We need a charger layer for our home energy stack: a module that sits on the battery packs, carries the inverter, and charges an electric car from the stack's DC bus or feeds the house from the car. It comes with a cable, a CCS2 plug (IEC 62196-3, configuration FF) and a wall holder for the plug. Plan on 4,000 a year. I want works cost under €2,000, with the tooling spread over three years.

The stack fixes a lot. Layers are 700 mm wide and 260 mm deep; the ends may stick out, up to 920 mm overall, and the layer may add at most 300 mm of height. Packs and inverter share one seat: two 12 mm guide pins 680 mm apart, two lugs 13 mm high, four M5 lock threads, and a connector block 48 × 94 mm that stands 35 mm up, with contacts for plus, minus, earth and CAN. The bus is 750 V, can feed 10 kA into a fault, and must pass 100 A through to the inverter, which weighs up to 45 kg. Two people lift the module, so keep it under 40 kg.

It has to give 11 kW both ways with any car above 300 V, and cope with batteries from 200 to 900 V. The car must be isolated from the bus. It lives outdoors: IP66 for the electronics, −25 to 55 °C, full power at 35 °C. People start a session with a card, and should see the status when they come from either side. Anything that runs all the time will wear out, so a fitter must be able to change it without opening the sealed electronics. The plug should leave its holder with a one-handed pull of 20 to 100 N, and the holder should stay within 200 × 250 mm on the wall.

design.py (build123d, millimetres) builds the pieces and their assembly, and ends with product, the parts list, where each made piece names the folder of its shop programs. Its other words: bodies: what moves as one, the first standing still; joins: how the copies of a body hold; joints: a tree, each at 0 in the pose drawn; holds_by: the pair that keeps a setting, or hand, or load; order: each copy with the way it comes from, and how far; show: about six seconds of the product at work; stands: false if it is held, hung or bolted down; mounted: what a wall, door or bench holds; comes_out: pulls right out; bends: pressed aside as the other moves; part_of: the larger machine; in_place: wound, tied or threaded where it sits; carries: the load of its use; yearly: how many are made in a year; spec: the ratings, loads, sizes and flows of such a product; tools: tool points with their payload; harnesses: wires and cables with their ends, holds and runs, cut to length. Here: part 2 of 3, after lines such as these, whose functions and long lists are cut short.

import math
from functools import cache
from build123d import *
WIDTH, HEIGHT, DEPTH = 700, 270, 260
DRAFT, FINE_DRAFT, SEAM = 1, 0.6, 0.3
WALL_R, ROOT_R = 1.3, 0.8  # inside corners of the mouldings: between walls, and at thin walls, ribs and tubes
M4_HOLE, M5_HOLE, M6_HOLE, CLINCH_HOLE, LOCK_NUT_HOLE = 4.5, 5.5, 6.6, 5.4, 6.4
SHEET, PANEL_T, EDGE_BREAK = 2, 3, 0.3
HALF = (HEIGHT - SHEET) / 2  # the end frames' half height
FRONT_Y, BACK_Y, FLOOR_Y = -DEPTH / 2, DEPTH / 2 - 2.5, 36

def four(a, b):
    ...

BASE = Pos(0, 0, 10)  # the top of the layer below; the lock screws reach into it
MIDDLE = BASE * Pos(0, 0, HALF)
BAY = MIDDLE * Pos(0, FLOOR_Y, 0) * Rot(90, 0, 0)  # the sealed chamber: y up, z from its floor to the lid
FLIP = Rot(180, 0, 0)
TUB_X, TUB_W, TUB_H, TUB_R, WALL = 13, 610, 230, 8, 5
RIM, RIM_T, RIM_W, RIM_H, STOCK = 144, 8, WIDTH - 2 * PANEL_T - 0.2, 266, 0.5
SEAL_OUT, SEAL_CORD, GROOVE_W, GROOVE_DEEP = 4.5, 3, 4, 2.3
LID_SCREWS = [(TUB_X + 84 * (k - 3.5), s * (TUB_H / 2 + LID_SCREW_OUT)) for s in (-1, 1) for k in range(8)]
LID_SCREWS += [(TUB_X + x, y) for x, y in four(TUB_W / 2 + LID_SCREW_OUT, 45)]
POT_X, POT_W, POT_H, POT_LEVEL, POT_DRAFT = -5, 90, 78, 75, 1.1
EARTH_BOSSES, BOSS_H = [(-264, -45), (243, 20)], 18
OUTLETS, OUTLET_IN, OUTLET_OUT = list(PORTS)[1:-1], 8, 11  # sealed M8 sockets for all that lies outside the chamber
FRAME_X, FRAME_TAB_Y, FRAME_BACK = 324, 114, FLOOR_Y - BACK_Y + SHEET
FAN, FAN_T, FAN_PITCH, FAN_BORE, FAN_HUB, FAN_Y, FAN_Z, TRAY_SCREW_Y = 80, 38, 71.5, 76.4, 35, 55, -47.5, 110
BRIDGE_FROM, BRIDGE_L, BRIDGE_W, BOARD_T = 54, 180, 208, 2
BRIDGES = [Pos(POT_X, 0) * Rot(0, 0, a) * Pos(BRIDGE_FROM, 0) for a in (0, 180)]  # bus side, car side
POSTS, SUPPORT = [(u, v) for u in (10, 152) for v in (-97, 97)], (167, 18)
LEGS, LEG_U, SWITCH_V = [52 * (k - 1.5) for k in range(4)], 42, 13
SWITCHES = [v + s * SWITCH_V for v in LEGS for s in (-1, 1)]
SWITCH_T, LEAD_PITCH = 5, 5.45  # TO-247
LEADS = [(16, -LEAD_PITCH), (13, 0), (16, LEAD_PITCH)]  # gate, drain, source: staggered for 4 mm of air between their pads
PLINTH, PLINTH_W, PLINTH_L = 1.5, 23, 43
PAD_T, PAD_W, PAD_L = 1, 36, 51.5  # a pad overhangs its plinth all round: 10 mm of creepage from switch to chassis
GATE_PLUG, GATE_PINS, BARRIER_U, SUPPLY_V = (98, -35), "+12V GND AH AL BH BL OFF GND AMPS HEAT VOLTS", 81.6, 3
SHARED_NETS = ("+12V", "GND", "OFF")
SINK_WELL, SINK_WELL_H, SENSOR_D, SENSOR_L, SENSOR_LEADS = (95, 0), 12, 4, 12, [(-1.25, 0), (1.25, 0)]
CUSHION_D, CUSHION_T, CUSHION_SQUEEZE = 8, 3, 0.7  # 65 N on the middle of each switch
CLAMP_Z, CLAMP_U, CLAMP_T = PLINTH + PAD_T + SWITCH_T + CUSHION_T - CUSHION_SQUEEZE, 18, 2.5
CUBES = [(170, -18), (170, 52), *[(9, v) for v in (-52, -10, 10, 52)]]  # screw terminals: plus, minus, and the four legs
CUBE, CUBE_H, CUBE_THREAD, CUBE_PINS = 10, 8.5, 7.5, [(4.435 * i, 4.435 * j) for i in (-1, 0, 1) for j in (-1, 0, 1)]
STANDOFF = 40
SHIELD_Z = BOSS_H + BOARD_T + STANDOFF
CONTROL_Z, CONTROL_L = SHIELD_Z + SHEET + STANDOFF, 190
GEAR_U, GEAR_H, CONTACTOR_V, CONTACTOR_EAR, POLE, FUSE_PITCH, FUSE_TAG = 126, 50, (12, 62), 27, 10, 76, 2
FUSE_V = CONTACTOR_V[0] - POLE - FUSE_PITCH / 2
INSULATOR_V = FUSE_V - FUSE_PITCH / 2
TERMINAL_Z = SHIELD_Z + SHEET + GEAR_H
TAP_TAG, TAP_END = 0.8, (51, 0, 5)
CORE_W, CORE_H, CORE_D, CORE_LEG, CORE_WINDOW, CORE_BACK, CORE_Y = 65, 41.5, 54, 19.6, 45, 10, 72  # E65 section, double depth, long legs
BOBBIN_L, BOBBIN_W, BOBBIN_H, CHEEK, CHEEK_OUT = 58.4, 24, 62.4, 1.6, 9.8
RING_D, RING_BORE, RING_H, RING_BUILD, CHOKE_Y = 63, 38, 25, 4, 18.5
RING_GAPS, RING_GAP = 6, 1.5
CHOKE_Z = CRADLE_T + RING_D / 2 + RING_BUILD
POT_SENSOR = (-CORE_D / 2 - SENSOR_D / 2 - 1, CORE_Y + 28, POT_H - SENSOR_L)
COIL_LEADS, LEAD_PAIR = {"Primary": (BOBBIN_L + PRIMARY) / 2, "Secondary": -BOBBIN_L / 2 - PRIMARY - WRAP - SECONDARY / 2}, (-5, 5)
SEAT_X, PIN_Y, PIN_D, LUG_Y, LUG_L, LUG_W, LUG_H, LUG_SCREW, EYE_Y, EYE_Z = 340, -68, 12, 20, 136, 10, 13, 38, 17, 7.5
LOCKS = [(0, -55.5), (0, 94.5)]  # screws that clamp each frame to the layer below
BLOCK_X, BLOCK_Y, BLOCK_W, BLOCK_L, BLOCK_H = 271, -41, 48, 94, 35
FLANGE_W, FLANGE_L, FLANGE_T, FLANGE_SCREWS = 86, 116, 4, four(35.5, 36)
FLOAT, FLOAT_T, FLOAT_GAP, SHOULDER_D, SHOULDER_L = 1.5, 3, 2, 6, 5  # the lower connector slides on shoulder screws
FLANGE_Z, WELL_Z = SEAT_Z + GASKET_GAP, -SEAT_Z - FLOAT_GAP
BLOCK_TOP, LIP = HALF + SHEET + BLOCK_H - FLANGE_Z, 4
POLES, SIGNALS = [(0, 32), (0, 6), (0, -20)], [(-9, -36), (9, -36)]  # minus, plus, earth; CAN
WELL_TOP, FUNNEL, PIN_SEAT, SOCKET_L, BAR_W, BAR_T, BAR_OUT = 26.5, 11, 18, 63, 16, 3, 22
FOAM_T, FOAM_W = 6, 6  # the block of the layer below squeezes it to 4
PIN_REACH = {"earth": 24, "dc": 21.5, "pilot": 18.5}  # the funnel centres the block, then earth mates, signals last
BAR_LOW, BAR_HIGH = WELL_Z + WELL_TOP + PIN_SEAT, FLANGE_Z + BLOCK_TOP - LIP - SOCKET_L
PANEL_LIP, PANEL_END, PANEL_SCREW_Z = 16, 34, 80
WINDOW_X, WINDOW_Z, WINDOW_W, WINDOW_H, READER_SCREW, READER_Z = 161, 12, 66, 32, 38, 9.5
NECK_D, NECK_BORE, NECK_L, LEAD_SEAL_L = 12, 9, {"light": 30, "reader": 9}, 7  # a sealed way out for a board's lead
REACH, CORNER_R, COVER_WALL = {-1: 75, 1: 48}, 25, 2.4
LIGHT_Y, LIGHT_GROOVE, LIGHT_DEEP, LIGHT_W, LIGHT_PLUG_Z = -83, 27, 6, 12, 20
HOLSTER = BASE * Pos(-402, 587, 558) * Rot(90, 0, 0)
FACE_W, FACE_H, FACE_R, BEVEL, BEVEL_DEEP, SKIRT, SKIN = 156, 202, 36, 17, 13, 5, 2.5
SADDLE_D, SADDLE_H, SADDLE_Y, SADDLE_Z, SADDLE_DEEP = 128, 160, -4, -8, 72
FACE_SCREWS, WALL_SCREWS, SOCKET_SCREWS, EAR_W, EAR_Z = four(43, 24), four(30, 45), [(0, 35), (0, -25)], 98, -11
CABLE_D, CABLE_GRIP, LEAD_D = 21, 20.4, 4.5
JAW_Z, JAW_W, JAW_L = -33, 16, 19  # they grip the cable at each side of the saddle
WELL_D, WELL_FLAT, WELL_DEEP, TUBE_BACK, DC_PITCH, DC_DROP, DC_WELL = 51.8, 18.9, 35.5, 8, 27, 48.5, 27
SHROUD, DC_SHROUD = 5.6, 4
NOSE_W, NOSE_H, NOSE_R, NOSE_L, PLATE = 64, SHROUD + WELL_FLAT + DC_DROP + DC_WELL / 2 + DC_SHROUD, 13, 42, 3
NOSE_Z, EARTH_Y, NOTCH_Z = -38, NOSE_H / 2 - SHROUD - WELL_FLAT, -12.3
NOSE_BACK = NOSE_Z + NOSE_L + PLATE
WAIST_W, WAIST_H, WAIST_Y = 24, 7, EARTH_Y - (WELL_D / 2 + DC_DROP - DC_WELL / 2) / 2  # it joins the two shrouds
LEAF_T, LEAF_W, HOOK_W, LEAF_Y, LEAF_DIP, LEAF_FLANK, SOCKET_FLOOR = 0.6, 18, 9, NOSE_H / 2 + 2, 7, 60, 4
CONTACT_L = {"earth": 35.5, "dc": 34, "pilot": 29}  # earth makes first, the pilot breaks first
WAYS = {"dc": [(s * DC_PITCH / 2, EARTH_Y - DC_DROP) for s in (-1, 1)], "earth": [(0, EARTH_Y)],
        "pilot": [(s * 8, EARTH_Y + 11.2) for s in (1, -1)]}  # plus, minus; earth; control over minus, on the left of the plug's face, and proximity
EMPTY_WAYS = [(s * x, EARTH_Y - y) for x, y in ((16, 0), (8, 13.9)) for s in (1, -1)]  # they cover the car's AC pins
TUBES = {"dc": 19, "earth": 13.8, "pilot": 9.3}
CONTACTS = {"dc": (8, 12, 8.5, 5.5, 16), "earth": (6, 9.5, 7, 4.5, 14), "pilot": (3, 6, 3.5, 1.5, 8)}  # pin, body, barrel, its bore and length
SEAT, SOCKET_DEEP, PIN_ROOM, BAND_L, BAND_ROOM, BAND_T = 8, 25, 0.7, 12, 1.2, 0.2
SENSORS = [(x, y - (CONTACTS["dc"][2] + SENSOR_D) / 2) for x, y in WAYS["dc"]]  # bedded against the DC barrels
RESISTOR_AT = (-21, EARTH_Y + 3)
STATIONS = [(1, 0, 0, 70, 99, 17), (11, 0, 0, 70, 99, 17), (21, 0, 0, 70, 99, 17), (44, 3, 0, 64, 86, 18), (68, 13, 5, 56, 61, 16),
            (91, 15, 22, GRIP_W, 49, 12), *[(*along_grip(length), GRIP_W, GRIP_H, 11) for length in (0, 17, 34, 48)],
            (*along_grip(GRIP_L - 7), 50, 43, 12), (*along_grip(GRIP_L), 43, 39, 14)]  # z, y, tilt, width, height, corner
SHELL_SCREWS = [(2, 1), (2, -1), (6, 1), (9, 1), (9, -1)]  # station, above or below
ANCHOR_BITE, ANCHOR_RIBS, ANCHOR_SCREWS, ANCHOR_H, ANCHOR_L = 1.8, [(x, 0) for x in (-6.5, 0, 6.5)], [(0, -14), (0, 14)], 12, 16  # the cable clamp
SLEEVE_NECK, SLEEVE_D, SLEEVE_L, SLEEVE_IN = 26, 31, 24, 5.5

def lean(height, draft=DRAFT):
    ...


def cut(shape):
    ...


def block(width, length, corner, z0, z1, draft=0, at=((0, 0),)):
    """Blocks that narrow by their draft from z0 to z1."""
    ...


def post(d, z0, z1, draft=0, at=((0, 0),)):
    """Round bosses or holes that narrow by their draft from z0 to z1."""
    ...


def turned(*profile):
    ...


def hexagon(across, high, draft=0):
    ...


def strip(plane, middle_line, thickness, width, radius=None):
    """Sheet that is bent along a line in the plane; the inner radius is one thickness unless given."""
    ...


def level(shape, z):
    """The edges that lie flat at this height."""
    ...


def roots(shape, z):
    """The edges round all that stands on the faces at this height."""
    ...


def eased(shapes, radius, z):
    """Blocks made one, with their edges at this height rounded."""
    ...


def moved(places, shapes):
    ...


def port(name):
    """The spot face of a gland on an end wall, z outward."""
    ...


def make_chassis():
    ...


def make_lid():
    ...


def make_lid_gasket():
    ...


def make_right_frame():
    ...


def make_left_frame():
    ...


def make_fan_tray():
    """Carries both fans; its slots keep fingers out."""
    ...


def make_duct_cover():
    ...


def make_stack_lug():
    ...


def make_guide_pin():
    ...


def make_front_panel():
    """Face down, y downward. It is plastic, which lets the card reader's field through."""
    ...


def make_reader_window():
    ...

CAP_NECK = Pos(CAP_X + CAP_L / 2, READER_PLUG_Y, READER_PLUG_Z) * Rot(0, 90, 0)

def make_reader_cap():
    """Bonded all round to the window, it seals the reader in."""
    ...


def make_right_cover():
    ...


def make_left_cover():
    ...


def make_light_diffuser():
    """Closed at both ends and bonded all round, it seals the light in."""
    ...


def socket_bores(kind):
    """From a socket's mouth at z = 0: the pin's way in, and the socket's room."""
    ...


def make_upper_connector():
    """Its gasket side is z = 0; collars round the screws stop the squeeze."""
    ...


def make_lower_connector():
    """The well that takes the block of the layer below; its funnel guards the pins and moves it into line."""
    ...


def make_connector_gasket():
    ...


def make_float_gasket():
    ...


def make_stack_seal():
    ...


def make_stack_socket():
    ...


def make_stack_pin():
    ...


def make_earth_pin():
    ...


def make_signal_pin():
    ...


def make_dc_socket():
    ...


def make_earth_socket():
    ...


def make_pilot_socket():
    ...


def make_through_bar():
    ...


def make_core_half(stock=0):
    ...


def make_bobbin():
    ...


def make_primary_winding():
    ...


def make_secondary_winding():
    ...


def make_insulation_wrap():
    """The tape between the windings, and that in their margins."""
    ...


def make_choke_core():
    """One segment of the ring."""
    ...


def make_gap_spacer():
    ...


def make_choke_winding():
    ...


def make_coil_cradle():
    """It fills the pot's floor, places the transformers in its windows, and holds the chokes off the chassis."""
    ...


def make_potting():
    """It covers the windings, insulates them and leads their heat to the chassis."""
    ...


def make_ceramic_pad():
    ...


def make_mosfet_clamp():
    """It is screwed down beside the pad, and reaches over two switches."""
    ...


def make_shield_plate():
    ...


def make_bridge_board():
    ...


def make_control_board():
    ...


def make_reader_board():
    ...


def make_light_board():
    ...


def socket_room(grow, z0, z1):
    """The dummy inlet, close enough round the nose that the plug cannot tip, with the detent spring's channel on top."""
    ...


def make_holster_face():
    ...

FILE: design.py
def make_holster_socket():
    floor = NOSE_Z - LEAF_T
    cup = eased(socket_room(SKIN, EAR_Z, floor - SOCKET_FLOOR), SKIN + WALL_R, floor - SOCKET_FLOOR) + socket_room(SKIN, EAR_Z, -SKIN)
    with BuildPart() as part:
        add(cup + block(FACE_W, FACE_H, 0, EAR_Z, EAR_Z - SKIN))
        fillet(roots(part, EAR_Z) + roots(part, EAR_Z - SKIN), WALL_R)
        add(Part() + [block(EAR_W, 60, 6, EAR_Z, EAR_Z + s * 2 * SKIN, DRAFT)[0] for s in (-1, 1)], mode=Mode.INTERSECT)  # the ears
        add(cup)
        cut(eased(socket_room(0, -SKIN, floor), WALL_R, floor))
        cut(block(NOSE_W + 2.8, NOSE_H + 2.8, NOSE_R + 1.2, -SKIN, -SKIN - 3, 30))  # no step behind the face
        cut(post(3.9, EAR_Z - SKIN, EAR_Z, at=FACE_SCREWS) + post(M4_HOLE, floor - SOCKET_FLOOR, floor, at=SOCKET_SCREWS))
    return part.part


def make_holster_saddle():
    middle, floor, seat = [(0, SADDLE_Y)], PLATE - SADDLE_DEEP, NOSE_Z - LEAF_T - SOCKET_FLOOR
    with BuildPart() as part:
        add(block(SADDLE_D, SADDLE_H, SADDLE_D / 2 - 1, SADDLE_Z, -SADDLE_DEEP, DRAFT, middle))
        cut(block(SADDLE_D - 2 * PLATE, SADDLE_H - 2 * PLATE, SADDLE_D / 2 - 1 - PLATE, SADDLE_Z, floor, DRAFT, middle))
        add(post(10, floor, seat, FINE_DRAFT, SOCKET_SCREWS) + block(2.4, SADDLE_H - 5, 0, floor, seat, FINE_DRAFT, middle))
        add(block(40, 2.4, 1.1, floor, seat, FINE_DRAFT, SOCKET_SCREWS))
        fillet(level(part, floor), WALL_R)
        for s, t in four(1, (CABLE_GRIP + SKIN) / 2 - 0.2):
            add(moved([Pos(0, SADDLE_Y, JAW_Z + t) * Rot(0, 90 * s, 0)], block(SKIN, JAW_W, 1, SADDLE_D / 2 - 2, SADDLE_D / 2 + JAW_L, FINE_DRAFT)))
        cut(post(3.4, seat, floor, FINE_DRAFT, SOCKET_SCREWS) + post(5.5, -SADDLE_DEEP, floor, at=WALL_SCREWS))
    return part.part


def make_detent_spring():
    """A leaf, drawn free, that hooks 2.5 deep into the plug's lock notch; its steep flank draws the plug home."""
    foot, tip = NOSE_Z - LEAF_T / 2, NOTCH_Z - 1.4
    line = [(SOCKET_SCREWS[0][1] - 6, foot), (LEAF_Y, foot), (LEAF_Y, tip - lean(LEAF_DIP, 90 - LEAF_FLANK)), (LEAF_Y - LEAF_DIP, tip), (LEAF_Y, tip + LEAF_DIP)]
    with BuildPart() as part:
        add(strip(Plane.YZ, line, LEAF_T, LEAF_W, radius=4 * LEAF_T))
        cut(post(M4_HOLE, foot - 1, foot + 1, at=SOCKET_SCREWS[:1]))
        cut(block(LEAF_W, 3 * LEAF_DIP, 0, tip - 7.5, 0, at=[(s * (HOOK_W + LEAF_W) / 2, LEAF_Y) for s in (-1, 1)]))
    return part.part


# ---- Plug

def nose_rooms(grow, z0, z1, draft, dc_less=0):
    """The type 2 well with its flat, and the DC well below it."""
    with BuildPart() as upper:
        add(post(WELL_D + 2 * grow, z0, z1, draft, [(0, EARTH_Y)]))
        add(block(80, 80, 0, z0, z1, draft, [(0, EARTH_Y + WELL_FLAT + grow - 40)]), mode=Mode.INTERSECT)
    high = DC_WELL + 2 * (grow - dc_less)
    return [upper.part, *block(DC_PITCH + high, high, high / 2 - 0.5, z0, z1, draft, [(0, EARTH_Y - DC_DROP)])]


def nose_outside(grow, z0, z1, draft):
    return nose_rooms(SHROUD + grow, z0, z1, draft, SHROUD - DC_SHROUD)


def lock_notches(reach):
    """For the car's lock pin: on top and at both sides."""
    return [Pos(0, EARTH_Y, NOTCH_Z) * Rot(0, 0, angle) * Rot(-90, 0, 0) * block(11, 8, 0.4, inner + 1.4, inner + reach, -DRAFT)[0]
            for angle, inner in ((0, WELL_FLAT), (90, WELL_D / 2), (-90, WELL_D / 2))]


def waist_room():
    return block(WAIST_W - 2 * PLATE, WAIST_H / 2, 1.2, NOSE_BACK, NOSE_Z + 2 * PLATE, FINE_DRAFT, [(0, WAIST_Y)])


def make_plug_nose():
    floor, mouth = NOSE_Z + WELL_DEEP, NOSE_Z + TUBE_BACK
    with BuildPart() as part:
        add(block(NOSE_W, NOSE_H, NOSE_R, NOSE_BACK - PLATE, NOSE_BACK) + nose_outside(0, NOSE_BACK - PLATE, NOSE_Z + 2, FINE_DRAFT))
        add(nose_outside(-lean(NOSE_L - 2, FINE_DRAFT), NOSE_Z + 2, NOSE_Z, 30))  # lead-in
        add(block(WAIST_W, WAIST_H, 0, NOSE_BACK - PLATE, NOSE_Z + 1, FINE_DRAFT, [(0, WAIST_Y)]))
        cut(nose_rooms(0.25, NOSE_Z, floor, FINE_DRAFT) + nose_rooms(0.25, NOSE_BACK, floor + PLATE, DRAFT) + waist_room())
        for kind, places in WAYS.items():
            add(post(TUBES[kind] + 0.2, floor, mouth, FINE_DRAFT, places) + post(TUBES[kind] + 0.2, floor, NOSE_BACK, FINE_DRAFT, places))
        add(post(TUBES["earth"] + 0.2, floor, mouth, FINE_DRAFT, EMPTY_WAYS))
        fillet(level(part, floor) + level(part, floor + PLATE), ROOT_R)
        for kind, places in WAYS.items():
            cut(moved([Pos(x, y, NOSE_BACK - CONTACT_L[kind]) * FLIP for x, y in places], socket_bores(kind)))
        cut(lock_notches(SHROUD) + post(7.2, mouth, floor, FINE_DRAFT, EMPTY_WAYS))
    return part.part


def make_contact_retainer():
    with BuildPart() as part:
        add(block(NOSE_W, NOSE_H, NOSE_R, 0, PLATE, DRAFT))
        for kind, places in WAYS.items():
            cut(post(CONTACTS[kind][2] + 0.5, 0, PLATE, at=places))
        cut(block(SENSOR_D + 0.1, 2 * SENSOR_D + 0.1, SENSOR_D / 2, 0, PLATE, at=[(x, y + SENSOR_D / 2) for x, y in SENSORS]))
    return part.part


def station(z, y, tilt, *_):
    return Pos(0, y, z) * Rot(tilt, 0, 0)


def shell_screws():
    """On the parting plane, z toward the right."""
    return [station(*STATIONS[k]) * Pos(0, side * (STATIONS[k][4] / 2 - 5.2)) * Rot(0, 90, 0) for k, side in SHELL_SCREWS]


@cache
def plug_half(inset):
    """The right half of the plug's body; a room inside it reaches past the parting."""
    with BuildPart() as part:
        for row in STATIONS:
            end = (row is STATIONS[0]) - (row is STATIONS[-1])
            x, y, slope = row[3] / 2 - inset, row[4] / 2 - inset, lean(1)
            with BuildSketch(Plane(station(*row) * Pos(0, 0, end * inset) * Rot(0, -end * FINE_DRAFT, 0))) as section:
                Polygon((-inset, -y - slope * inset), (x, slope * x - y), (x, y - slope * x), (-inset, y + slope * inset), align=None)
                fillet(section.vertices().group_by(Axis.X)[-1], row[5] - inset)
        loft()
    return part.part


def shell_ribs(boss, bore):
    """Screw bosses, the rib behind the retainer and the jaw that guides the cable."""
    behind, jaw, across = Pos(0, 0, NOSE_BACK + PLATE + 1.4), station(*STATIONS[9]), Rot(0, 90, 0)
    with BuildPart() as part:
        add(moved([behind * across, jaw * across], block(1.8, 100, 0, 0, 40, -FINE_DRAFT)))
        cut(moved([behind], block(NOSE_W - 6, NOSE_H - 8, NOSE_R, -2, 2)) + moved([jaw], post(CABLE_GRIP, -2, 2)))
        add(moved(shell_screws(), post(boss, 0, 40, -FINE_DRAFT)))
        fillet([edge for edge in part.edges(Select.NEW) if edge.bounding_box().size.X > 30], ROOT_R)
        cut(moved(shell_screws(), post(bore, 0, 40, FINE_DRAFT)))
        add(plug_half(SKIN / 2), mode=Mode.INTERSECT)
    return part.part


def nose_opening(grow=0):
    waist = block(30 + 2 * grow, 20, 0, -SKIN, NOSE_BACK - PLATE, at=[(0, -8)])
    return nose_outside(0.2 + grow, -SKIN, NOSE_BACK - PLATE, 0) + waist


def sleeve_opening(grow=0):
    return moved([station(*STATIONS[-1])], post(SLEEVE_NECK - 0.4 + 2 * grow, -SKIN - 1, SKIN))


def plug_shell(boss, bore):
    with BuildPart() as part:
        add(plug_half(0))
        cut(plug_half(SKIN))
        add(shell_ribs(boss, bore))
        cut(nose_opening() + sleeve_opening())
    return part.part


def make_right_shell():
    with BuildPart() as part:
        add(plug_shell(9.6, 3.2))
        cut(moved(shell_screws(), post(6, 3, 40, -FINE_DRAFT)))
    return part.part


ANCHOR = station(*STATIONS[8]) * Rot(0, 90, 0)  # x along the cable, z toward the right


def along_cable(d):
    return moved([Rot(0, 90, 0)], post(d, -10, 10))


def make_left_shell():
    with BuildPart() as bed:  # ribs and bosses for the cable clamp
        add(block(1.6, 60, 0, 0, 30, -FINE_DRAFT, ANCHOR_RIBS) + post(6.6, 0, 30, -FINE_DRAFT, ANCHOR_SCREWS))
        cut(along_cable(CABLE_D + 0.4) + post(2.9, 0, 30, FINE_DRAFT, ANCHOR_SCREWS))
    with BuildPart() as part:
        add(ANCHOR * bed.part)
        add(plug_half(SKIN / 2), mode=Mode.INTERSECT)
        add(plug_shell(6.6, 2.5))
    return part.part.mirror(Plane.YZ)


def make_cable_clamp():
    """Its ribs bite into the jacket and force it onto those of the bed; it stays 1 clear, so the screws squeeze the cable."""
    with BuildPart() as part:
        add(block(ANCHOR_L, 40, 0, 1, 20, DRAFT))
        cut(along_cable(CABLE_D + 0.4))
        add(block(1.6, 40, 0, 1, 20, -FINE_DRAFT, ANCHOR_RIBS))
        add(along_cable(CABLE_D + 6), mode=Mode.INTERSECT)
        add(post(7.6, 1, ANCHOR_H, DRAFT, ANCHOR_SCREWS))
        cut(moved([Pos(0, 0, -ANCHOR_BITE)], along_cable(CABLE_D)) + post(3.7, 1, ANCHOR_H, -DRAFT, ANCHOR_SCREWS))
    return part.part


def make_bend_sleeve():
    bore, neck, r = CABLE_GRIP / 2, SLEEVE_NECK / 2, SLEEVE_D / 2
    return turned((bore, -SLEEVE_IN), (neck + 2, -SLEEVE_IN), (neck + 2, -SKIN - 0.2), (neck, -SKIN - 0.2), (neck, 0), (r - 1, 0),
                  (r - 1, 6), (r, 7), (r, 9), (r - 1.5, SLEEVE_L - 2), (bore + 1.5, SLEEVE_L), (bore, SLEEVE_L))


# ---- Bought parts

def make_screw(d, length, head, high):
    r = d / 2
    with BuildPart() as part:
        add(turned((0, -length), (0.8 * r, -length), (r, 0.5 - length), (r, 0), (head / 2, 0), (head / 2, 0.45 * high), (0.32 * head, high), (0, high)))
        cut(block(d, 0.2 * d, 0, high / 3, high) + block(0.2 * d, d, 0, high / 3, high))
    return part.part


def make_washer(bore, d, thick):
    return turned((bore / 2, 0), (d / 2, 0), (d / 2, thick), (bore / 2, thick))


def make_clinch_nut(d, hole, body):
    return turned((d / 2, -0.9), (hole / 2, -0.9), (hole / 2, 0), (body / 2, 0), (body / 2, 2), (d / 2, 2))


def make_shoulder_screw():
    with BuildPart() as part:
        add([Pos(0, 0, SHOULDER_L) * make_screw(4, SHOULDER_L + 7, 10, 3), *post(SHOULDER_D, 0, SHOULDER_L)])
    return part.part


def make_standoff():
    with BuildPart() as part:
        add([hexagon(7, STANDOFF), *post(4, -8, 0)])
        cut(post(4, STANDOFF - 8, STANDOFF))
    return part.part


def make_gland(thread, entry, across, high, cable):
    """EN 62444 gland, tightened on its cable."""
    with BuildPart() as part:
        add([hexagon(across, 0.64 * high), *post(thread, -entry, 0), *post(0.96 * across, 0.64 * high, high, 15)])
        cut(post(cable, -entry, high))
    return part.part


def make_panel_socket():
    """IEC 61076-2-104 M8 socket, potted round its leads."""
    with BuildPart() as part:
        add([hexagon(15, 4), *post(12, -OUTLET_IN, 0), *post(11, 4, OUTLET_OUT)])
        cut(post(8, 4, OUTLET_OUT))
    return part.part


def make_vent():
    with BuildPart() as part:
        add([hexagon(16, 6), *post(12, -6, 0)])
        cut(post(6, -6, 3))
    return part.part


def make_mosfet():
    """TO-247 on its back, the leads bent up into the board."""
    with BuildPart() as part:
        add(block(21, 16, 0, 0, SWITCH_T))
        for u, v in LEADS:
            add(block(u, 1.2, 0, 2.4, 3, at=[(u / 2, v)]) + block(0.6, 1.2, 0, 2.4, BOSS_H + BOARD_T - PLINTH, at=[(u, v)]))
    return part.part


def make_sink_sensor():
    """It hangs under the board, in paste in a well of the chassis."""
    with BuildPart() as part:
        add(post(SENSOR_D, 3, 3 + SENSOR_L) + post(0.6, SENSOR_L, BOSS_H + BOARD_T + 1, at=SENSOR_LEADS))
    return part.part


def make_board_support():
    with BuildPart() as part:
        add(block(18, 18, 1, 0, 1.5) + post(7, 0, BOSS_H))
    return part.part


def make_board_terminal():
    with BuildPart() as part:
        add(block(CUBE, CUBE, 0, 0, CUBE_H) + block(1.1, 1.1, 0, -BOARD_T, 0, at=CUBE_PINS))
        cut(post(5, CUBE_H - CUBE_THREAD, CUBE_H))
    return part.part


def make_contact_band(kind):
    """A sprung crown of louvres, drawn free: its waist is narrower than the pin."""
    rim, waist = (CONTACTS[kind][0] + BAND_ROOM) / 2, CONTACTS[kind][0] / 2 - 0.15
    line = [(rim, -0.3), (rim, -2), (waist + BAND_T, -BAND_L / 2), (rim, 2 - BAND_L), (rim, -BAND_L)]
    return turned(*line, *[(r - BAND_T, z) for r, z in line[::-1]])


def make_contactor():
    with BuildPart() as part:
        add(post(40, 0, GEAR_H - 2) + block(2 * CONTACTOR_EAR + 11, 14, 5, 0, 5) + block(30, 2, 0, 0, GEAR_H + 8))
        add(post(13, 0, GEAR_H, at=[(0, -POLE), (0, POLE)]))
        cut(post(6, GEAR_H - 12, GEAR_H, at=[(0, -POLE), (0, POLE)]) + post(M4_HOLE, 0, 5, at=[(-CONTACTOR_EAR, 0), (CONTACTOR_EAR, 0)]))
    return part.part


def make_fuse():
    with BuildPart() as part:
        add(block(14, FUSE_PITCH + 14, 2, 0, FUSE_TAG) + moved([Pos(0, 0, 1) * Rot(90, 0, 0)], post(24, -24, 24)))
        cut(post(M6_HOLE, 0, FUSE_TAG, at=[(0, s * FUSE_PITCH / 2) for s in (-1, 1)]))
    return part.part


def make_tap_fuse():
    """Its tag goes under a terminal screw, so that no thin wire lies ahead of it."""
    with BuildPart() as part:
        add(block(20, 12, 4, 0, TAP_TAG, at=[(4, 0)]) + moved([Pos(*TAP_END) * Rot(0, 90, 0)], post(13, -41, 0)))
        cut(post(6.4, 0, TAP_TAG))
    return part.part


def make_insulator():
    with BuildPart() as part:
        add(hexagon(22, GEAR_H))
        cut(post(6, 0, 12) + post(6, GEAR_H - 12, GEAR_H))
    return part.part


def make_fan_frame():
    with BuildPart() as part:
        add(block(FAN, FAN, 3.5, 0, 4) + block(FAN, FAN, 3.5, FAN_T - 4, FAN_T) + post(FAN - 0.4, 0, FAN_T))
        cut(post(FAN_BORE, 0, FAN_T) + post(4.3, 0, FAN_T, at=four(FAN_PITCH / 2, FAN_PITCH / 2)))
        add(post(FAN_HUB, FAN_T - 3, FAN_T) + block(FAN - 2, 4, 0, FAN_T - 3, FAN_T) + block(4, FAN - 2, 0, FAN_T - 3, FAN_T))
    return part.part


def make_fan_rotor():
    with BuildPart() as part:
        add(post(FAN_HUB, 1, FAN_T - 3.4))
        with Locations((0, 0, FAN_T / 2 - 1)), PolarLocations(25, 7):
            Box(22, 22, 1.2, rotation=(50, 0, 0))
    return part.part


# ---- Places

UPPER, LOWER = [MIDDLE * Pos(BLOCK_X, BLOCK_Y, z) for z in (FLANGE_Z, WELL_Z)]
FLANGE_SEATS = [place * Pos(x, y, z) for place, z in ((UPPER, FLANGE_T), (LOWER * FLIP, -FLOAT_GAP)) for x, y in FLANGE_SCREWS]
BARS = [MIDDLE * Pos(BLOCK_X, BLOCK_Y + y, 0) for _, y in POLES]
BUS, CAR = SIDES = [BAY * bridge for bridge in BRIDGES]
CONTROL = BAY * Pos(POT_X, 0, CONTROL_Z)
CONTACTORS = [side * Pos(GEAR_U, v, SHIELD_Z + SHEET) for side, v in ((BUS, CONTACTOR_V[0]), (CAR, CONTACTOR_V[0]), (CAR, CONTACTOR_V[1]))]
EARS = [place * Pos(s * CONTACTOR_EAR, 0) for place in CONTACTORS for s in (-1, 1)]
BAR_JOINTS = moved(BARS, [Pos(0, 0, BAR_LOW + BAR_T), Pos(0, 0, BAR_HIGH - BAR_T) * FLIP])
TERMINALS = [place * Pos(0, s * POLE, GEAR_H + FUSE_TAG * (s < 0 and k < 2)) for k, place in enumerate(CONTACTORS) for s in (-1, 1)]
FUSE_ENDS = [side * Pos(GEAR_U, INSULATOR_V, TERMINAL_Z + FUSE_TAG) for side in SIDES]
EARTHS = [BAY * Pos(x, y, BOSS_H) for x, y in EARTH_BOSSES]
TAPS = [BAR_JOINTS[0], *[TERMINALS[k] for k in (0, 1, 3, 4)]]  # bus minus, bus plus, link, car plus, car minus
TAP_FUSES = [joint * Rot(0, 0, 180) for joint in TAPS]
JOINTS = [joint * Pos(0, 0, TAP_TAG * (joint in TAPS)) for joint in BAR_JOINTS + TERMINALS + FUSE_ENDS + EARTHS]
CUBE_TOPS = [side * Pos(u, v, BOSS_H + BOARD_T + CUBE_H) for side in SIDES for u, v in CUBES]
CORES = [BAY * Pos(POT_X, s * CORE_Y, 0) for s in (-1, 1)]
COILS = [place * Pos(0, 0, CORE_BACK) for place in CORES]
CHOKES = [BAY * Pos(POT_X, s * CHOKE_Y, CHOKE_Z) * Rot(90, 0, 0) for s in (-1, 1)]
SEGMENTS = [choke * Rot(0, 0, 360 * k / RING_GAPS) for choke in CHOKES for k in range(RING_GAPS)]
TRAY = BAY * Pos(-FRAME_X - 2 * SHEET, 0, FAN_Z) * Rot(0, 90, 0)
FANS = [TRAY * Pos(0, s * FAN_Y, SHEET) for s in (-1, 1)]
PANEL = MIDDLE * Pos(0, FRONT_Y, 0) * Rot(-90, 0, 0)
WINDOW = PANEL * Pos(WINDOW_X, -WINDOW_Z)
LIGHTS = [MIDDLE * Pos(s * (WIDTH / 2 + REACH[s] - LIGHT_DEEP), LIGHT_Y, SHEET / 2) * Rot(90, 90 * s, 0) for s in (-1, 1)]
NECKS = [*[light * Pos(0, LIGHT_PLUG_Z - SHEET / 2, -NECK_L["light"]) * FLIP for light in LIGHTS], WINDOW * CAP_NECK * Pos(0, 0, NECK_L["reader"])]
POLE_MOUTHS, SIGNAL_MOUTHS = [[UPPER * Pos(x, y, BLOCK_TOP - LIP) for x, y in places] for places in (POLES, SIGNALS)]
MOUTHS = {kind: [HOLSTER * Pos(x, y, NOSE_BACK - CONTACT_L[kind]) * FLIP for x, y in places] for kind, places in WAYS.items()}
SLEEVE = HOLSTER * station(*STATIONS[-1])

if __name__ == "__main__":
    m4, m4_short, m4_long, button = make_screw(4, 10, 8, 3.1), make_screw(4, 8, 8, 3.1), make_screw(4, 12, 8, 3.1), make_screw(4, 8, 7.6, 2.2)
    m4_cap, m6, washer, standoff = make_screw(4, 10, 7, 4), make_screw(6, 12, 10, 6), make_washer(6.4, 14, 1.5), make_standoff()
    nut, button_long = make_clinch_nut(4, CLINCH_HOLE, 7.9), make_screw(4, 10, 7.6, 2.2)
    assembly = Compound(children=[
        BAY * make_chassis(),  # Chassis-1
        BAY * Pos(TUB_X, 0, RIM - GROOVE_DEEP / 2) * make_lid_gasket(),  # Lid gasket-1
        BAY * Pos(0, 0, RIM) * make_lid(),  # Lid-1
        *[BAY * Pos(x, y, RIM + SHEET) * m4 for x, y in LID_SCREWS],  # Lid screw
        BAY * port("cable") * make_gland(32, 8, 36, 31, CABLE_D),  # Cable gland-1
        *moved([BAY * port(name) for name in OUTLETS], [make_panel_socket()]),  # Panel socket
        BAY * port("vent") * make_vent(),  # Membrane vent-1
        BAY * make_left_frame(),  # Left frame-1
        BAY * make_right_frame(),  # Right frame-1
        *[BAY * Pos(x, y) * way * nut for x, y in four(SEAT_X, FRAME_TAB_Y) for way in (Pos(0, 0, RIM - RIM_T - SHEET) * FLIP, Pos(0, 0, FRAME_BACK + SHEET))],  # Frame nut
        *[BAY * Pos(x, y, RIM) * m4_long for x, y in four(SEAT_X, FRAME_TAB_Y)],  # Frame screw
        TRAY * make_fan_tray(),  # Fan tray-1
        *[TRAY * Pos(0, s * TRAY_SCREW_Y, 2 * SHEET) * nut for s in (-1, 1)],  # Tray nut
        *[TRAY * Pos(0, s * TRAY_SCREW_Y) * FLIP * button for s in (-1, 1)],  # Tray screw
        *moved(FANS, [make_fan_frame()]),  # Fan frame
        *moved(FANS, [make_fan_rotor()]),  # Fan rotor
        *moved([fan * Pos(x, y, -SHEET) * FLIP for fan in FANS for x, y in four(FAN_PITCH / 2, FAN_PITCH / 2)], [make_screw(4.8, 9.5, 9.1, 4)]),  # Fan screw
        MIDDLE * make_duct_cover(),  # Duct cover-1
        *[BAY * Pos(x, y, FRAME_BACK - SHEET) * FLIP * button for x, y in four(SEAT_X, FRAME_TAB_Y)],  # Duct screw
        *moved([MIDDLE * Pos(s * SEAT_X, LUG_Y, HALF + SHEET) for s in (-1, 1)], [make_stack_lug()]),  # Stack lug
        *moved([MIDDLE * Pos(s * SEAT_X, PIN_Y, HALF + SHEET + LUG_H) for s in (-1, 1)], [make_guide_pin()]),  # Guide pin
        *[MIDDLE * Pos(s * SEAT_X, y, HALF - SHEET) * FLIP * m4_cap for s in (-1, 1) for y in (PIN_Y, LUG_Y - LUG_SCREW, LUG_Y + LUG_SCREW)],  # Seat screw
        *moved([MIDDLE * Pos(s * SEAT_X, y, HALF - SHEET) * FLIP for s in (-1, 1) for _, y in LOCKS], [make_clinch_nut(5, LOCK_NUT_HOLE, 8.7)]),  # Lock nut
        *moved([BASE * Pos(s * SEAT_X, y, SHEET) for s in (-1, 1) for _, y in LOCKS], [make_screw(5, 12, 8.5, 5)]),  # Lock screw
        PANEL * make_front_panel(),  # Front panel-1
        *[BAY * Pos(s * WIDTH / 2, y, RIM - RIM_T / 2) * Rot(0, 90 * s, 0) * button_long for s, y in four(1, PANEL_SCREW_Z)],  # Panel screw
        WINDOW * make_reader_window(),  # Reader window-1
        WINDOW * Pos(0, 0, READER_Z) * make_reader_board(),  # Reader board-1
        *moved([WINDOW * Pos(s * READER_SCREW, 0, READER_Z + 1.6) for s in (-1, 1)], [make_screw(2.2, 6.5, 4.2, 1.8)]),  # Reader screw
        WINDOW * make_reader_cap(),  # Reader cap-1
        MIDDLE * Pos(-WIDTH / 2, 0, 0) * make_left_cover(),  # Left cover-1
        MIDDLE * Pos(WIDTH / 2, 0, 0) * make_right_cover(),  # Right cover-1
        *moved(LIGHTS, [make_light_board()]),  # Light board
        *moved(LIGHTS, [make_light_diffuser()]),  # Light diffuser
        *moved(NECKS, [make_washer(LEAD_D - 0.2, NECK_BORE + 0.9, -LEAD_SEAL_L)]),  # Lead seal
        UPPER * make_upper_connector(),  # Upper connector-1
        LOWER * make_lower_connector(),  # Lower connector-1
        LOWER * Pos(0, 0, WELL_TOP - FOAM_T) * make_stack_seal(),  # Stack seal-1
        UPPER * FLIP * make_connector_gasket(),  # Connector gasket-1
        LOWER * make_float_gasket(),  # Float gasket-1
        *moved(FLANGE_SEATS, [make_washer(4.1, 7.2, 1)]),  # Sealing washer
        *[seat * Pos(0, 0, 1) * m4_long for seat in FLANGE_SEATS[:4]],  # Connector screw
        *moved(FLANGE_SEATS[4:], [Pos(0, 0, 1) * make_shoulder_screw()]),  # Shoulder screw
        *moved(POLE_MOUTHS, [make_stack_socket()]),  # Stack socket
        *moved(SIGNAL_MOUTHS + MOUTHS["pilot"], [make_pilot_socket()]),  # Pilot socket
        *moved([LOWER * Pos(x, y, WELL_TOP - PIN_REACH["dc"]) * FLIP for x, y in POLES[:2]], [make_stack_pin()]),  # Stack pin
        LOWER * Pos(*POLES[2], WELL_TOP - PIN_REACH["earth"]) * FLIP * make_earth_pin(),  # Earth pin-1
        *moved([LOWER * Pos(x, y, WELL_TOP - PIN_REACH["pilot"]) * FLIP for x, y in SIGNALS], [make_signal_pin()]),  # Signal pin
        *moved(BARS, [make_through_bar()]),  # Through bar
        *moved(moved(CORES, [Pos(), Pos(0, 0, 2 * CORE_H) * FLIP]), [make_core_half()]),  # Core half
        *moved(COILS, [make_bobbin()]),  # Bobbin
        *moved(COILS, [make_primary_winding()]),  # Primary winding
        *moved(COILS, [make_insulation_wrap()]),  # Insulation wrap
        *moved(COILS, [make_secondary_winding()]),  # Secondary winding
        *moved(SEGMENTS, [make_choke_core()]),  # Choke core
        *moved(SEGMENTS, [Pos((RING_D + RING_BORE) / 4, RING_GAP / 2) * Rot(90, 0, 0) * make_gap_spacer()]),  # Gap spacer
        *moved(CHOKES, [make_choke_winding()]),  # Choke winding
        BAY * Pos(POT_X, 0) * make_coil_cradle(),  # Coil cradle-1
        BAY * Pos(POT_X, 0) * make_potting(),  # Potting-1
        *moved([side * Pos(LEG_U, v, PLINTH) for side in SIDES for v in LEGS], [make_ceramic_pad()]),  # Ceramic pad
        *moved([side * Pos(LEG_U, v, PLINTH + PAD_T) for side in SIDES for v in SWITCHES], [make_mosfet()]),  # MOSFET
        *moved([side * Pos(LEG_U, v, PLINTH + PAD_T + SWITCH_T) for side in SIDES for v in SWITCHES], post(CUSHION_D, 0, CUSHION_T)),  # Clamp cushion
        *moved([side * Pos(CLAMP_U, v, CLAMP_Z) for side in SIDES for v in LEGS], [make_mosfet_clamp()]),  # MOSFET clamp
        *[side * Pos(CLAMP_U, v, CLAMP_Z + CLAMP_T) * button_long for side in SIDES for v in LEGS],  # Clamp screw
        *moved(SIDES, [Pos(*SUPPORT) * make_board_support()]),  # Board support
        *moved(SIDES, [Pos(0, 0, BOSS_H) * make_bridge_board()]),  # Bridge board
        *moved(SIDES, [Pos(*SINK_WELL) * make_sink_sensor()]),  # Sink sensor
        *moved(CUBE_TOPS, [Pos(0, 0, -CUBE_H) * make_board_terminal()]),  # Board terminal
        *moved(CUBE_TOPS, [make_washer(5.3, 11, 1.2)]),  # Lug washer
        *moved(CUBE_TOPS, [Pos(0, 0, 1.2) * make_screw(5, 8, 9.5, 3.7)]),  # Lug screw
        *[side * Pos(u, v, BOSS_H + BOARD_T) * standoff for side in SIDES for u, v in POSTS],  # Standoff
        *moved(SIDES, [Pos(0, 0, SHIELD_Z) * make_shield_plate()]),  # Shield plate
        *[side * Pos(u, v, SHIELD_Z + SHEET) * standoff for side in SIDES for u, v in POSTS[:2]],  # Standoff
        *[side * Pos(u, v, SHIELD_Z + SHEET) * m4_short for side in SIDES for u, v in POSTS[2:]],  # Shield screw
        CONTROL * make_control_board(),  # Control board-1
        *[side * Pos(u, v, CONTROL_Z + BOARD_T) * m4_short for side in SIDES for u, v in POSTS[:2]],  # Board screw
        *moved(CONTACTORS, [make_contactor()]),  # Contactor
        *[ear * Pos(0, 0, -SHEET) * FLIP * nut for ear in EARS],  # Contactor nut
        *[ear * Pos(0, 0, 5) * m4 for ear in EARS],  # Contactor screw
        *moved(SIDES, [Pos(GEAR_U, INSULATOR_V, SHIELD_Z + SHEET) * make_insulator()]),  # Insulator
        *[side * Pos(GEAR_U, INSULATOR_V, SHIELD_Z) * FLIP * make_screw(6, 10, 10.5, 3.3) for side in SIDES],  # Insulator screw
        *moved(SIDES, [Pos(GEAR_U, FUSE_V, TERMINAL_Z) * make_fuse()]),  # Fuse
        *moved(TAP_FUSES, [make_tap_fuse()]),  # Tap fuse
        *[joint * washer for joint in JOINTS],  # Conical washer
        *[joint * Pos(0, 0, 1.5) * m6 for joint in JOINTS[:-2]],  # Terminal screw
        *[joint * Pos(0, 0, 1.5) * m6 for joint in EARTHS],  # Earth screw
        HOLSTER * make_holster_saddle(),  # Holster saddle-1
        HOLSTER * make_holster_socket(),  # Holster socket-1
        HOLSTER * make_holster_face(),  # Holster face-1
        HOLSTER * make_detent_spring(),  # Detent spring-1
        *moved([HOLSTER * Pos(x, y, PLATE - SADDLE_DEEP) for x, y in WALL_SCREWS], [make_screw(4.8, 38, 9.1, 4)]),  # Wall screw
        *moved([HOLSTER * Pos(x, y, EAR_Z - SKIN) * FLIP for x, y in FACE_SCREWS], [make_screw(3.5, 9.5, 6.6, 2.9)]),  # Face screw
        *moved([HOLSTER * Pos(x, y, NOSE_Z - LEAF_T * (y < 0)) for x, y in SOCKET_SCREWS], [make_screw(4.2, 16, 8, 3.5)]),  # Socket screw
        HOLSTER * make_plug_nose(),  # Plug nose-1
        HOLSTER * Pos(0, 0, NOSE_BACK) * make_contact_retainer(),  # Contact retainer-1
        *moved(MOUTHS["dc"], [make_dc_socket()]),  # DC socket
        MOUTHS["earth"][0] * make_earth_socket(),  # Earth socket-1
        *moved(POLE_MOUTHS + MOUTHS["dc"], [make_contact_band("dc")]),  # Power band
        MOUTHS["earth"][0] * make_contact_band("earth"),  # Earth band-1
        *moved(SIGNAL_MOUTHS + MOUTHS["pilot"], [make_contact_band("pilot")]),  # Pilot band
        *moved([*[HOLSTER * Pos(x, y, NOSE_BACK) for x, y in SENSORS], BAY * Pos(POT_X, 0) * Pos(*POT_SENSOR)], post(SENSOR_D, 0, SENSOR_L)),  # Temperature sensor
        HOLSTER * Pos(*RESISTOR_AT, NOSE_BACK + PLATE) * block(3, 8, 0, 0, 7)[0],  # Coding resistor-1
        HOLSTER * make_left_shell(),  # Left shell-1
        HOLSTER * ANCHOR * make_cable_clamp(),  # Cable clamp-1
        *moved([HOLSTER * ANCHOR * Pos(x, y, ANCHOR_H) for x, y in ANCHOR_SCREWS], [make_screw(3.5, 22, 6.6, 2.9)]),  # Cable screw
        HOLSTER * make_right_shell(),  # Right shell-1
        *moved([HOLSTER * place * Pos(0, 0, 3) for place in shell_screws()], [make_screw(2.9, 13, 5.5, 2.4)]),  # Shell screw
        SLEEVE * make_bend_sleeve(),  # Bend sleeve-1
    ])


# ---- Wiring

def spot(place, x=0, y=0, z=0):
    return [round(v, 2) for v in (place * Pos(x, y, z)).position]


def way(place, x=0, y=0, z=0):
    return [round(v, 3) for v in (place * Pos(x, y, z)).position - place.position]


def path(place, *points):
    return [spot(place, *point) for point in points]

def end(copy, by, place, out=(0, 0, 1)):
    return {"on": copy, "by": by, "at": spot(place), "along" if by == "strip" else "out": way(place, *out)}


def lug(copy, place, out, screw="M6"):
    # it goes under the washer before the screw is driven, and raises both by its thickness
    return {**end(copy, f"ring {screw}", place, out), "row": way(place, z=1)}


def control(ref, **more):
    return {"board": "Control board-1", "ref": ref, "keyed": "by length and label", **more}


def terminal(side, number, v):
    k = side * len(CUBES) + number
    return lug(f"Board terminal-{k + 1}", CUBE_TOPS[k], (0, v, 0), "M5")


def gripped(copy, place, z):
    return {"by": copy, "at": spot(place, z=z), "along": way(place, z=1)}


def taped(copy, place, point, along):
    return {"by": "tape", "on": copy, **breakout(place, point, along)}  # a tie on a self-adhesive mount


def breakout(place, point, along):
    return {"at": spot(place, *point), "along": way(place, *along)}


def sleeved(*runs):
    """Thin wires near 1000 V are insulated twice."""
    return [{"via": run, "cover": "sleeve"} for run in runs]


harnesses = []


def harness(name, after, ends, *runs, **more):
    harnesses.append({"name": name, "after": after, "ends": ends, "runs": list(runs), **more})


def link(name, after, net, wire, amps, a, length, points, b):
    harness(name, after, {"a": a, "b": b}, ["a", length, *points, "b"], wires=[[net, "a.1", "b.1", wire, amps]])


def outdoor(name, ref, nets, amps, inside, outside, far, roof=None, seal=None, mm2=0.14):
    """Wires from the control board to a sealed socket in the wall, and a jacketed lead that is plugged on outside."""
    socket, place = f"Panel socket-{OUTLETS.index(name) + 1}", BAY * port(name)
    rows = list(zip(nets.split(), "1234", ("red", "black", "white", "blue")))
    harness(f"{name.capitalize()} wires", LAST, {"a": control(ref, fitted_in_place=True), "b": end(socket, "lead", place * Pos(0, 0, -OUTLET_IN) * FLIP)},
            *sleeved(["a", *inside, "b"]), holds={"roof": roof} if roof else {},
            wires=[[net, f"a.{pin}", f"b.{pin}", f"AWG24 silicone {colour}", amps * (pin < "3")] for net, pin, colour in rows])
    cores = [[net.split(">")[-1], pin, pin, colour, amps * (pin < "3")] for net, pin, colour in rows]
    harness(f"{name.capitalize()} lead", "@fans", {"a": {**end(socket, "M8 4", place * Pos(0, 0, OUTLET_OUT)), "keyed": "by length and label"}, "b": far},
            ["a", *outside, "b"], holds={"seal": gripped(f"Lead seal-{seal}", NECKS[seal - 1], -LEAD_SEAL_L / 2)} if seal else {},
            cables=[{"kind": f"{len(rows)}x{mm2} cable", "d": LEAD_D, "from": "a", "to": "b", "cores": cores}])


# Each stage: bus bridge, choke, primary, and back; secondary to the car bridge. The leads are on the coils before potting
for k, s in ((1, -1), (2, 1)):
    primary, secondary = [[end(f"{name} winding-{k}", "lead", COILS[k - 1] * Pos(x, s * y, BOBBIN_H)) for y in LEAD_PAIR]
                          for name, x in COIL_LEADS.items()]
    choke = [end(f"Choke winding-{k}", "solder", CHOKES[k - 1] * Pos(x, RING_D / 2 + RING_BUILD - 0.4), (0, 1, 0)) for x in LEAD_PAIR]
    link(f"Choke link {k}", "Standoff-8", f"TANK{k}", "4 mm2 silicone white", 17, choke[0], 88, path(BAY, (2, 40 * s, 93)), primary[0])
    for side, t, wire, amps, inner, outer in ((0, s, "4 mm2 silicone white", 17, choke[1], primary[1]), (1, -s, "6 mm2 silicone white", 24, *secondary)):
        near, far = (1, 0) if t < 0 else (2, 3)
        link(f"Inner lead {k}{'PS'[side]}", "Standoff-8", f"SW{near}", wire, amps, terminal(side, near + 2, t), (142, 118)[side],
             path(SIDES[side], (7, 38 * t, 40), (9, 40 * t, 70), ((-25, 28 * t, 94), (-6, 52 * t, 91))[side]), inner)
        link(f"Outer lead {k}{'PS'[side]}", "Standoff-8", f"AC{far}", wire, amps, terminal(side, far + 2, t), 115,
             path(SIDES[side], (8, 80 * t, 40), (12, 80 * t, 70), (-6, 78 * t, 91)), outer)

# Stack bus to fuse, contactor and bridge; bridge to the car's fuse and contactors; earth
U, BACK_U, UP = (1, 0, 0), (-1, 0, 0), (0, 1, 0)
for name, net, colour, amps, a, length, points, b in (
        ("Bus plus", "BUS", "red", 22, lug("Through bar-2", BAR_JOINTS[2], BACK_U), 91, path(BUS, (175, -75, 91)), lug("Fuse-1", FUSE_ENDS[0], U)),
        ("Bus link", "DC+", "red", 22, terminal(0, 0, -1), 160, path(BUS, (170, -47, 48), (172, -20, 84), (160, 16, 108)), lug("Contactor-1", TERMINALS[1], U)),
        ("Bus minus", "LINK-", "black", 22, terminal(0, 1, 1), 70, path(BUS, (180, 92, 36)), lug("Through bar-1", BAR_JOINTS[1], BACK_U)),
        ("Car plus", "DC+", "red", 40, terminal(1, 0, -1), 128, path(CAR, (170, -52, 55), (163, -70, 104)), lug("Fuse-2", FUSE_ENDS[1], U)),
        ("Car minus", "LINK-", "black", 40, terminal(1, 1, 1), 135, path(CAR, (170, 83, 45), (170, 82, 85), (157, 74, 107)), lug("Contactor-3", TERMINALS[5], U)),
        ("Earth bond", "PE", "green-yellow", 0, lug("Through bar-3", BAR_JOINTS[5], BACK_U), 125, path(BAY, (241, 85, 82), (243, 55, 32)), lug("Chassis-1", EARTHS[1], UP))):
    link(name, "Earth screw-2", net, f"10 mm2 silicone {colour}", amps, a, length, points, b)

HIGH, SIGNAL, LAST = "AWG20 silicone 1000 V ", "AWG22 silicone ", "Board screw-4"
TAP_LEADS = [end(f"Tap fuse-{k}", "lead", place * Pos(*TAP_END), U) for k, place in enumerate(TAP_FUSES, 1)]
harness("Bus tap", LAST, {"a": control("J3", out=way(BAY, z=1)), **dict(zip(("minus", "plus", "link"), TAP_LEADS))},
        *sleeved(["a", 35, "fork", 78, "plus"], ["fork", 102, "link"], ["fork", 102, "tape", 85, spot(BUS, 164, -58, 66), "minus"]),
        holds={"fork": breakout(BUS, (52, -58, 135), (1, 1, 0)), "tape": taped("Shield plate-1", BUS, (110, -58, SHIELD_Z + SHEET + 1.7), U)},
        wires=[["BUS-", "a.1", "minus.1", HIGH + "black", 0.1], ["BUS+", "a.3", "plus.1", HIGH + "red", 0.1], ["LINK+>DC+", "a.2", "link.1", HIGH + "orange", 0.1]])
harness("Car tap", LAST, {"a": control("J4", out=way(BAY, z=1)), "plus": TAP_LEADS[3], "minus": TAP_LEADS[4]},
        *sleeved(["a", 30, "fork", 62, "plus"], ["fork", 44, "minus"]), holds={"fork": breakout(CAR, (42, 60, 135), (1, -1, 0))},
        wires=[["CAR-", "a.1", "minus.1", HIGH + "black", 0.01], ["CAR+", "a.3", "plus.1", HIGH + "red", 0.01]])
harness("Pot sensor", LAST, {"a": end("Temperature sensor-3", "lead", BAY * Pos(POT_X, 0, SENSOR_L) * Pos(*POT_SENSOR)), "b": control("J15")},
        *sleeved(["a", 95, *path(BAY, (-45, 108, 100), (-70, 104, 124)), "b"]),
        wires=[["POT", "a.1", "b.1", "AWG26 silicone white", 0.01], ["GND", "a.2", "b.2", "AWG26 silicone black", 0.01]])

for k, v, length in ((1, 31, 200), (2, -31, 160)):
    harness(f"Gates {k}", LAST, {"a": {"board": f"Bridge board-{k}", "ref": "J1"}, "b": control(f"J{k}")},
            {"via": ["a", length, *path(SIDES[k - 1], (*GATE_PLUG, 66), (66, v, 105), (48, v, 134)), "b"], "cover": "sleeve"},
            wires=[[net if net in SHARED_NETS else f"{net}>{net}{k}", f"a.{n}", f"b.{n}", "AWG26 silicone white", 0.7 * (n < 3)] for n, net in enumerate(GATE_PINS.split(), 1)])

for k, ref, lengths, (u, v), over in ((1, "J14", (75, 150), (80, 65), (10, 90, 128)), (2, "J9", (95, 160), (78, -62), (0, -86, 128)), (3, "J8", (150, 130), (70, -62), (12, -92, 122))):
    side = SIDES[k > 1]
    harness(f"Coil {k}", LAST, {"a": end(f"Contactor-{k}", "lead", CONTACTORS[k - 1] * Pos(-20, 0, 18), BACK_U), "b": control(ref)},
            {"via": ["a", lengths[0], "tape", lengths[1], *path(side, (u - 15, 1.35 * v, 100), over), "b"], "cover": "twisted"},
            holds={"tape": taped(f"Shield plate-{1 + (k > 1)}", side, (u, v, SHIELD_Z + SHEET + 1.8), UP)},
            wires=[["+12V", "a.1", "b.1", SIGNAL + "red", 0.25], [f"COIL_K{k}", "a.2", "b.2", SIGNAL + "black", 0.25]])

PILOT_TAIL = CONTACTS["pilot"][4]
data_ends = {"a": control("J6")}
for k, (x, y) in enumerate(SIGNALS, 1):  # crimped before the contacts are sealed in
    data_ends[f"up{k}"] = end(f"Pilot socket-{k}", "solder", UPPER * Pos(x, y, BLOCK_TOP - LIP - CONTACT_L["pilot"] - PILOT_TAIL) * FLIP)
    data_ends[f"down{k}"] = end(f"Signal pin-{k}", "solder", LOWER * Pos(x, y, WELL_TOP + SEAT + PILOT_TAIL))
harness("Stack data", LAST, data_ends,
        *[{"via": via, "cover": "twisted"} for via in (["a", 170, spot(BAY, 110, 60, 130), "fork", 55, "top"], ["fork", 115, "bottom"])],
        *[[fork, 42, f"{name}{k}"] for fork, name in (("top", "up"), ("bottom", "down")) for k in (1, 2)],
        holds={"fork": breakout(BAY, (235, 55, 125), U), "top": breakout(BAY, (BLOCK_X, 90, 116), UP), "bottom": breakout(BAY, (BLOCK_X, -45, 116), UP)},
        wires=[[net, f"a.{k + n}", f"{name}{k}.1", SIGNAL + colour, 0.05] for n, name in ((0, "up"), (2, "down")) for k, net, colour in ((1, "CANH", "yellow"), (2, "CANL", "green"))])


def on_roof(z):
    return taped("Chassis-1", BAY, (-150, TUB_H / 2 - LEAD_D / 2 - 0.5, z), U)


for k, s, length, inside in ((1, -1, 420, [(-243, 105, 90), (-247, 90, 14), (-248, 0, 5), (-250, -70, 8)]), (2, 1, 225, [(-255, 104, 105), (-262, 90, 45)])):
    outdoor(f"fan {k}", f"J{9 + k}", f"FAN{k} GND TACH{k} PWM{k}", 0.7,
            [135 + 15 * k, spot(BAY, 16 * k - 62, 108, 125 + 5 * k), "roof", length, *path(BAY, *inside)],
            [128, *path(BAY, (-356, 68 * s, 26), (-335, 48 * s, 26), (-314, 53 * s, 22))],
            end(f"Fan frame-{k}", "lead", FANS[k - 1] * Pos(0.2 - FAN / 2, 0, 24), BACK_U), on_roof(116 + 6 * k), mm2=0.25)
outdoor("light 1", "J12", "LIGHT1>+12V COIL_LED", 0.07, [182, spot(BAY, -14, 108, 139), "roof", 158, spot(BAY, -255, 85, 124)],
        [120, *path(BAY, (-360, 48, 88)), "seal", 20], {"board": "Light board-1", "ref": "J1", "after": "Light board-1"}, on_roof(134), seal=1)
outdoor("light 2", "J13", "LIGHT2>+12V COIL_LED", 0.07, [320, *path(BAY, (55, 104, 136), (250, 85, 134))],
        [160, *path(BAY, (381, 68, 97), (360, 48, 80), (340, 28, 100)), "seal", 20], {"board": "Light board-2", "ref": "J1", "after": "Light board-2"}, seal=2)
outdoor("reader", "J7", "+3V3R>+3V3 GND TX RX", 0.2, [285, *path(BAY, (110, 78, 136), (250, 10, 134))],
        [163, *path(BAY, (381, -10, 134), (355, 0, 153)), "seal", 24], {"board": "Reader board-1", "ref": "J1", "after": "Reader board-1"}, seal=3)

# Charging cable: down out of the left cover, up the wall, over the holster's saddle and in a loop to the plug.
JAWS, OVER = HOLSTER * Pos(0, SADDLE_Y, JAW_Z), (SADDLE_D + CABLE_D) / 2
DROP = [[-380, 10, 155], [-402, 45, 95], [-400, 80, -10], [-403, 105, -65], [-415, 190, -118], [-445, 405, -143], [-464, 545, -158], [-475, 618, -112], [-476, 620, 250]]
ARCH = path(JAWS, *[(-OVER * math.cos(a), (SADDLE_H - SADDLE_D) / 2 + OVER * math.sin(a)) for a in (math.pi * k / 4 for k in (1, 2, 3))])
LOOP = [[-328, 620, 290], [-331, 605, 222], [-342, 500, 187], [-354, 400, 210], [-364, 335, 247], [-382, 273, 330], [-393, 300, 400]]
CORE_ROWS = [("CAR+", "red", 16, 40, "plus.1", "dc1.1"), ("CAR-", "black", 16, 40, "minus.1", "dc2.1"), ("PE", "green-yellow", 10, 0, "earth.1", "pe.1"),
             ("CP", "white", 0.34, 0.02, "a.1", "cp.1"), ("TEMP1", "brown", 0.34, 0.01, "a.2", "t1.1"), ("GND", "grey", 0.34, 0.01, "a.3", "t1.2"),
             ("TEMP2", "violet", 0.34, 0.01, "a.4", "t2.1"), ("GND", "blue", 0.34, 0.01, "a.5", "t2.2")]  # net, colour, mm2, amps, in the module, in the plug


def barrel(copy, kind, k=0):
    # crimped, under heat-shrink sleeve
    return {**end(copy, "solder", HOLSTER * Pos(*WAYS[kind][k], NOSE_BACK + CONTACTS[kind][4])), "after": "Coding resistor-1"}
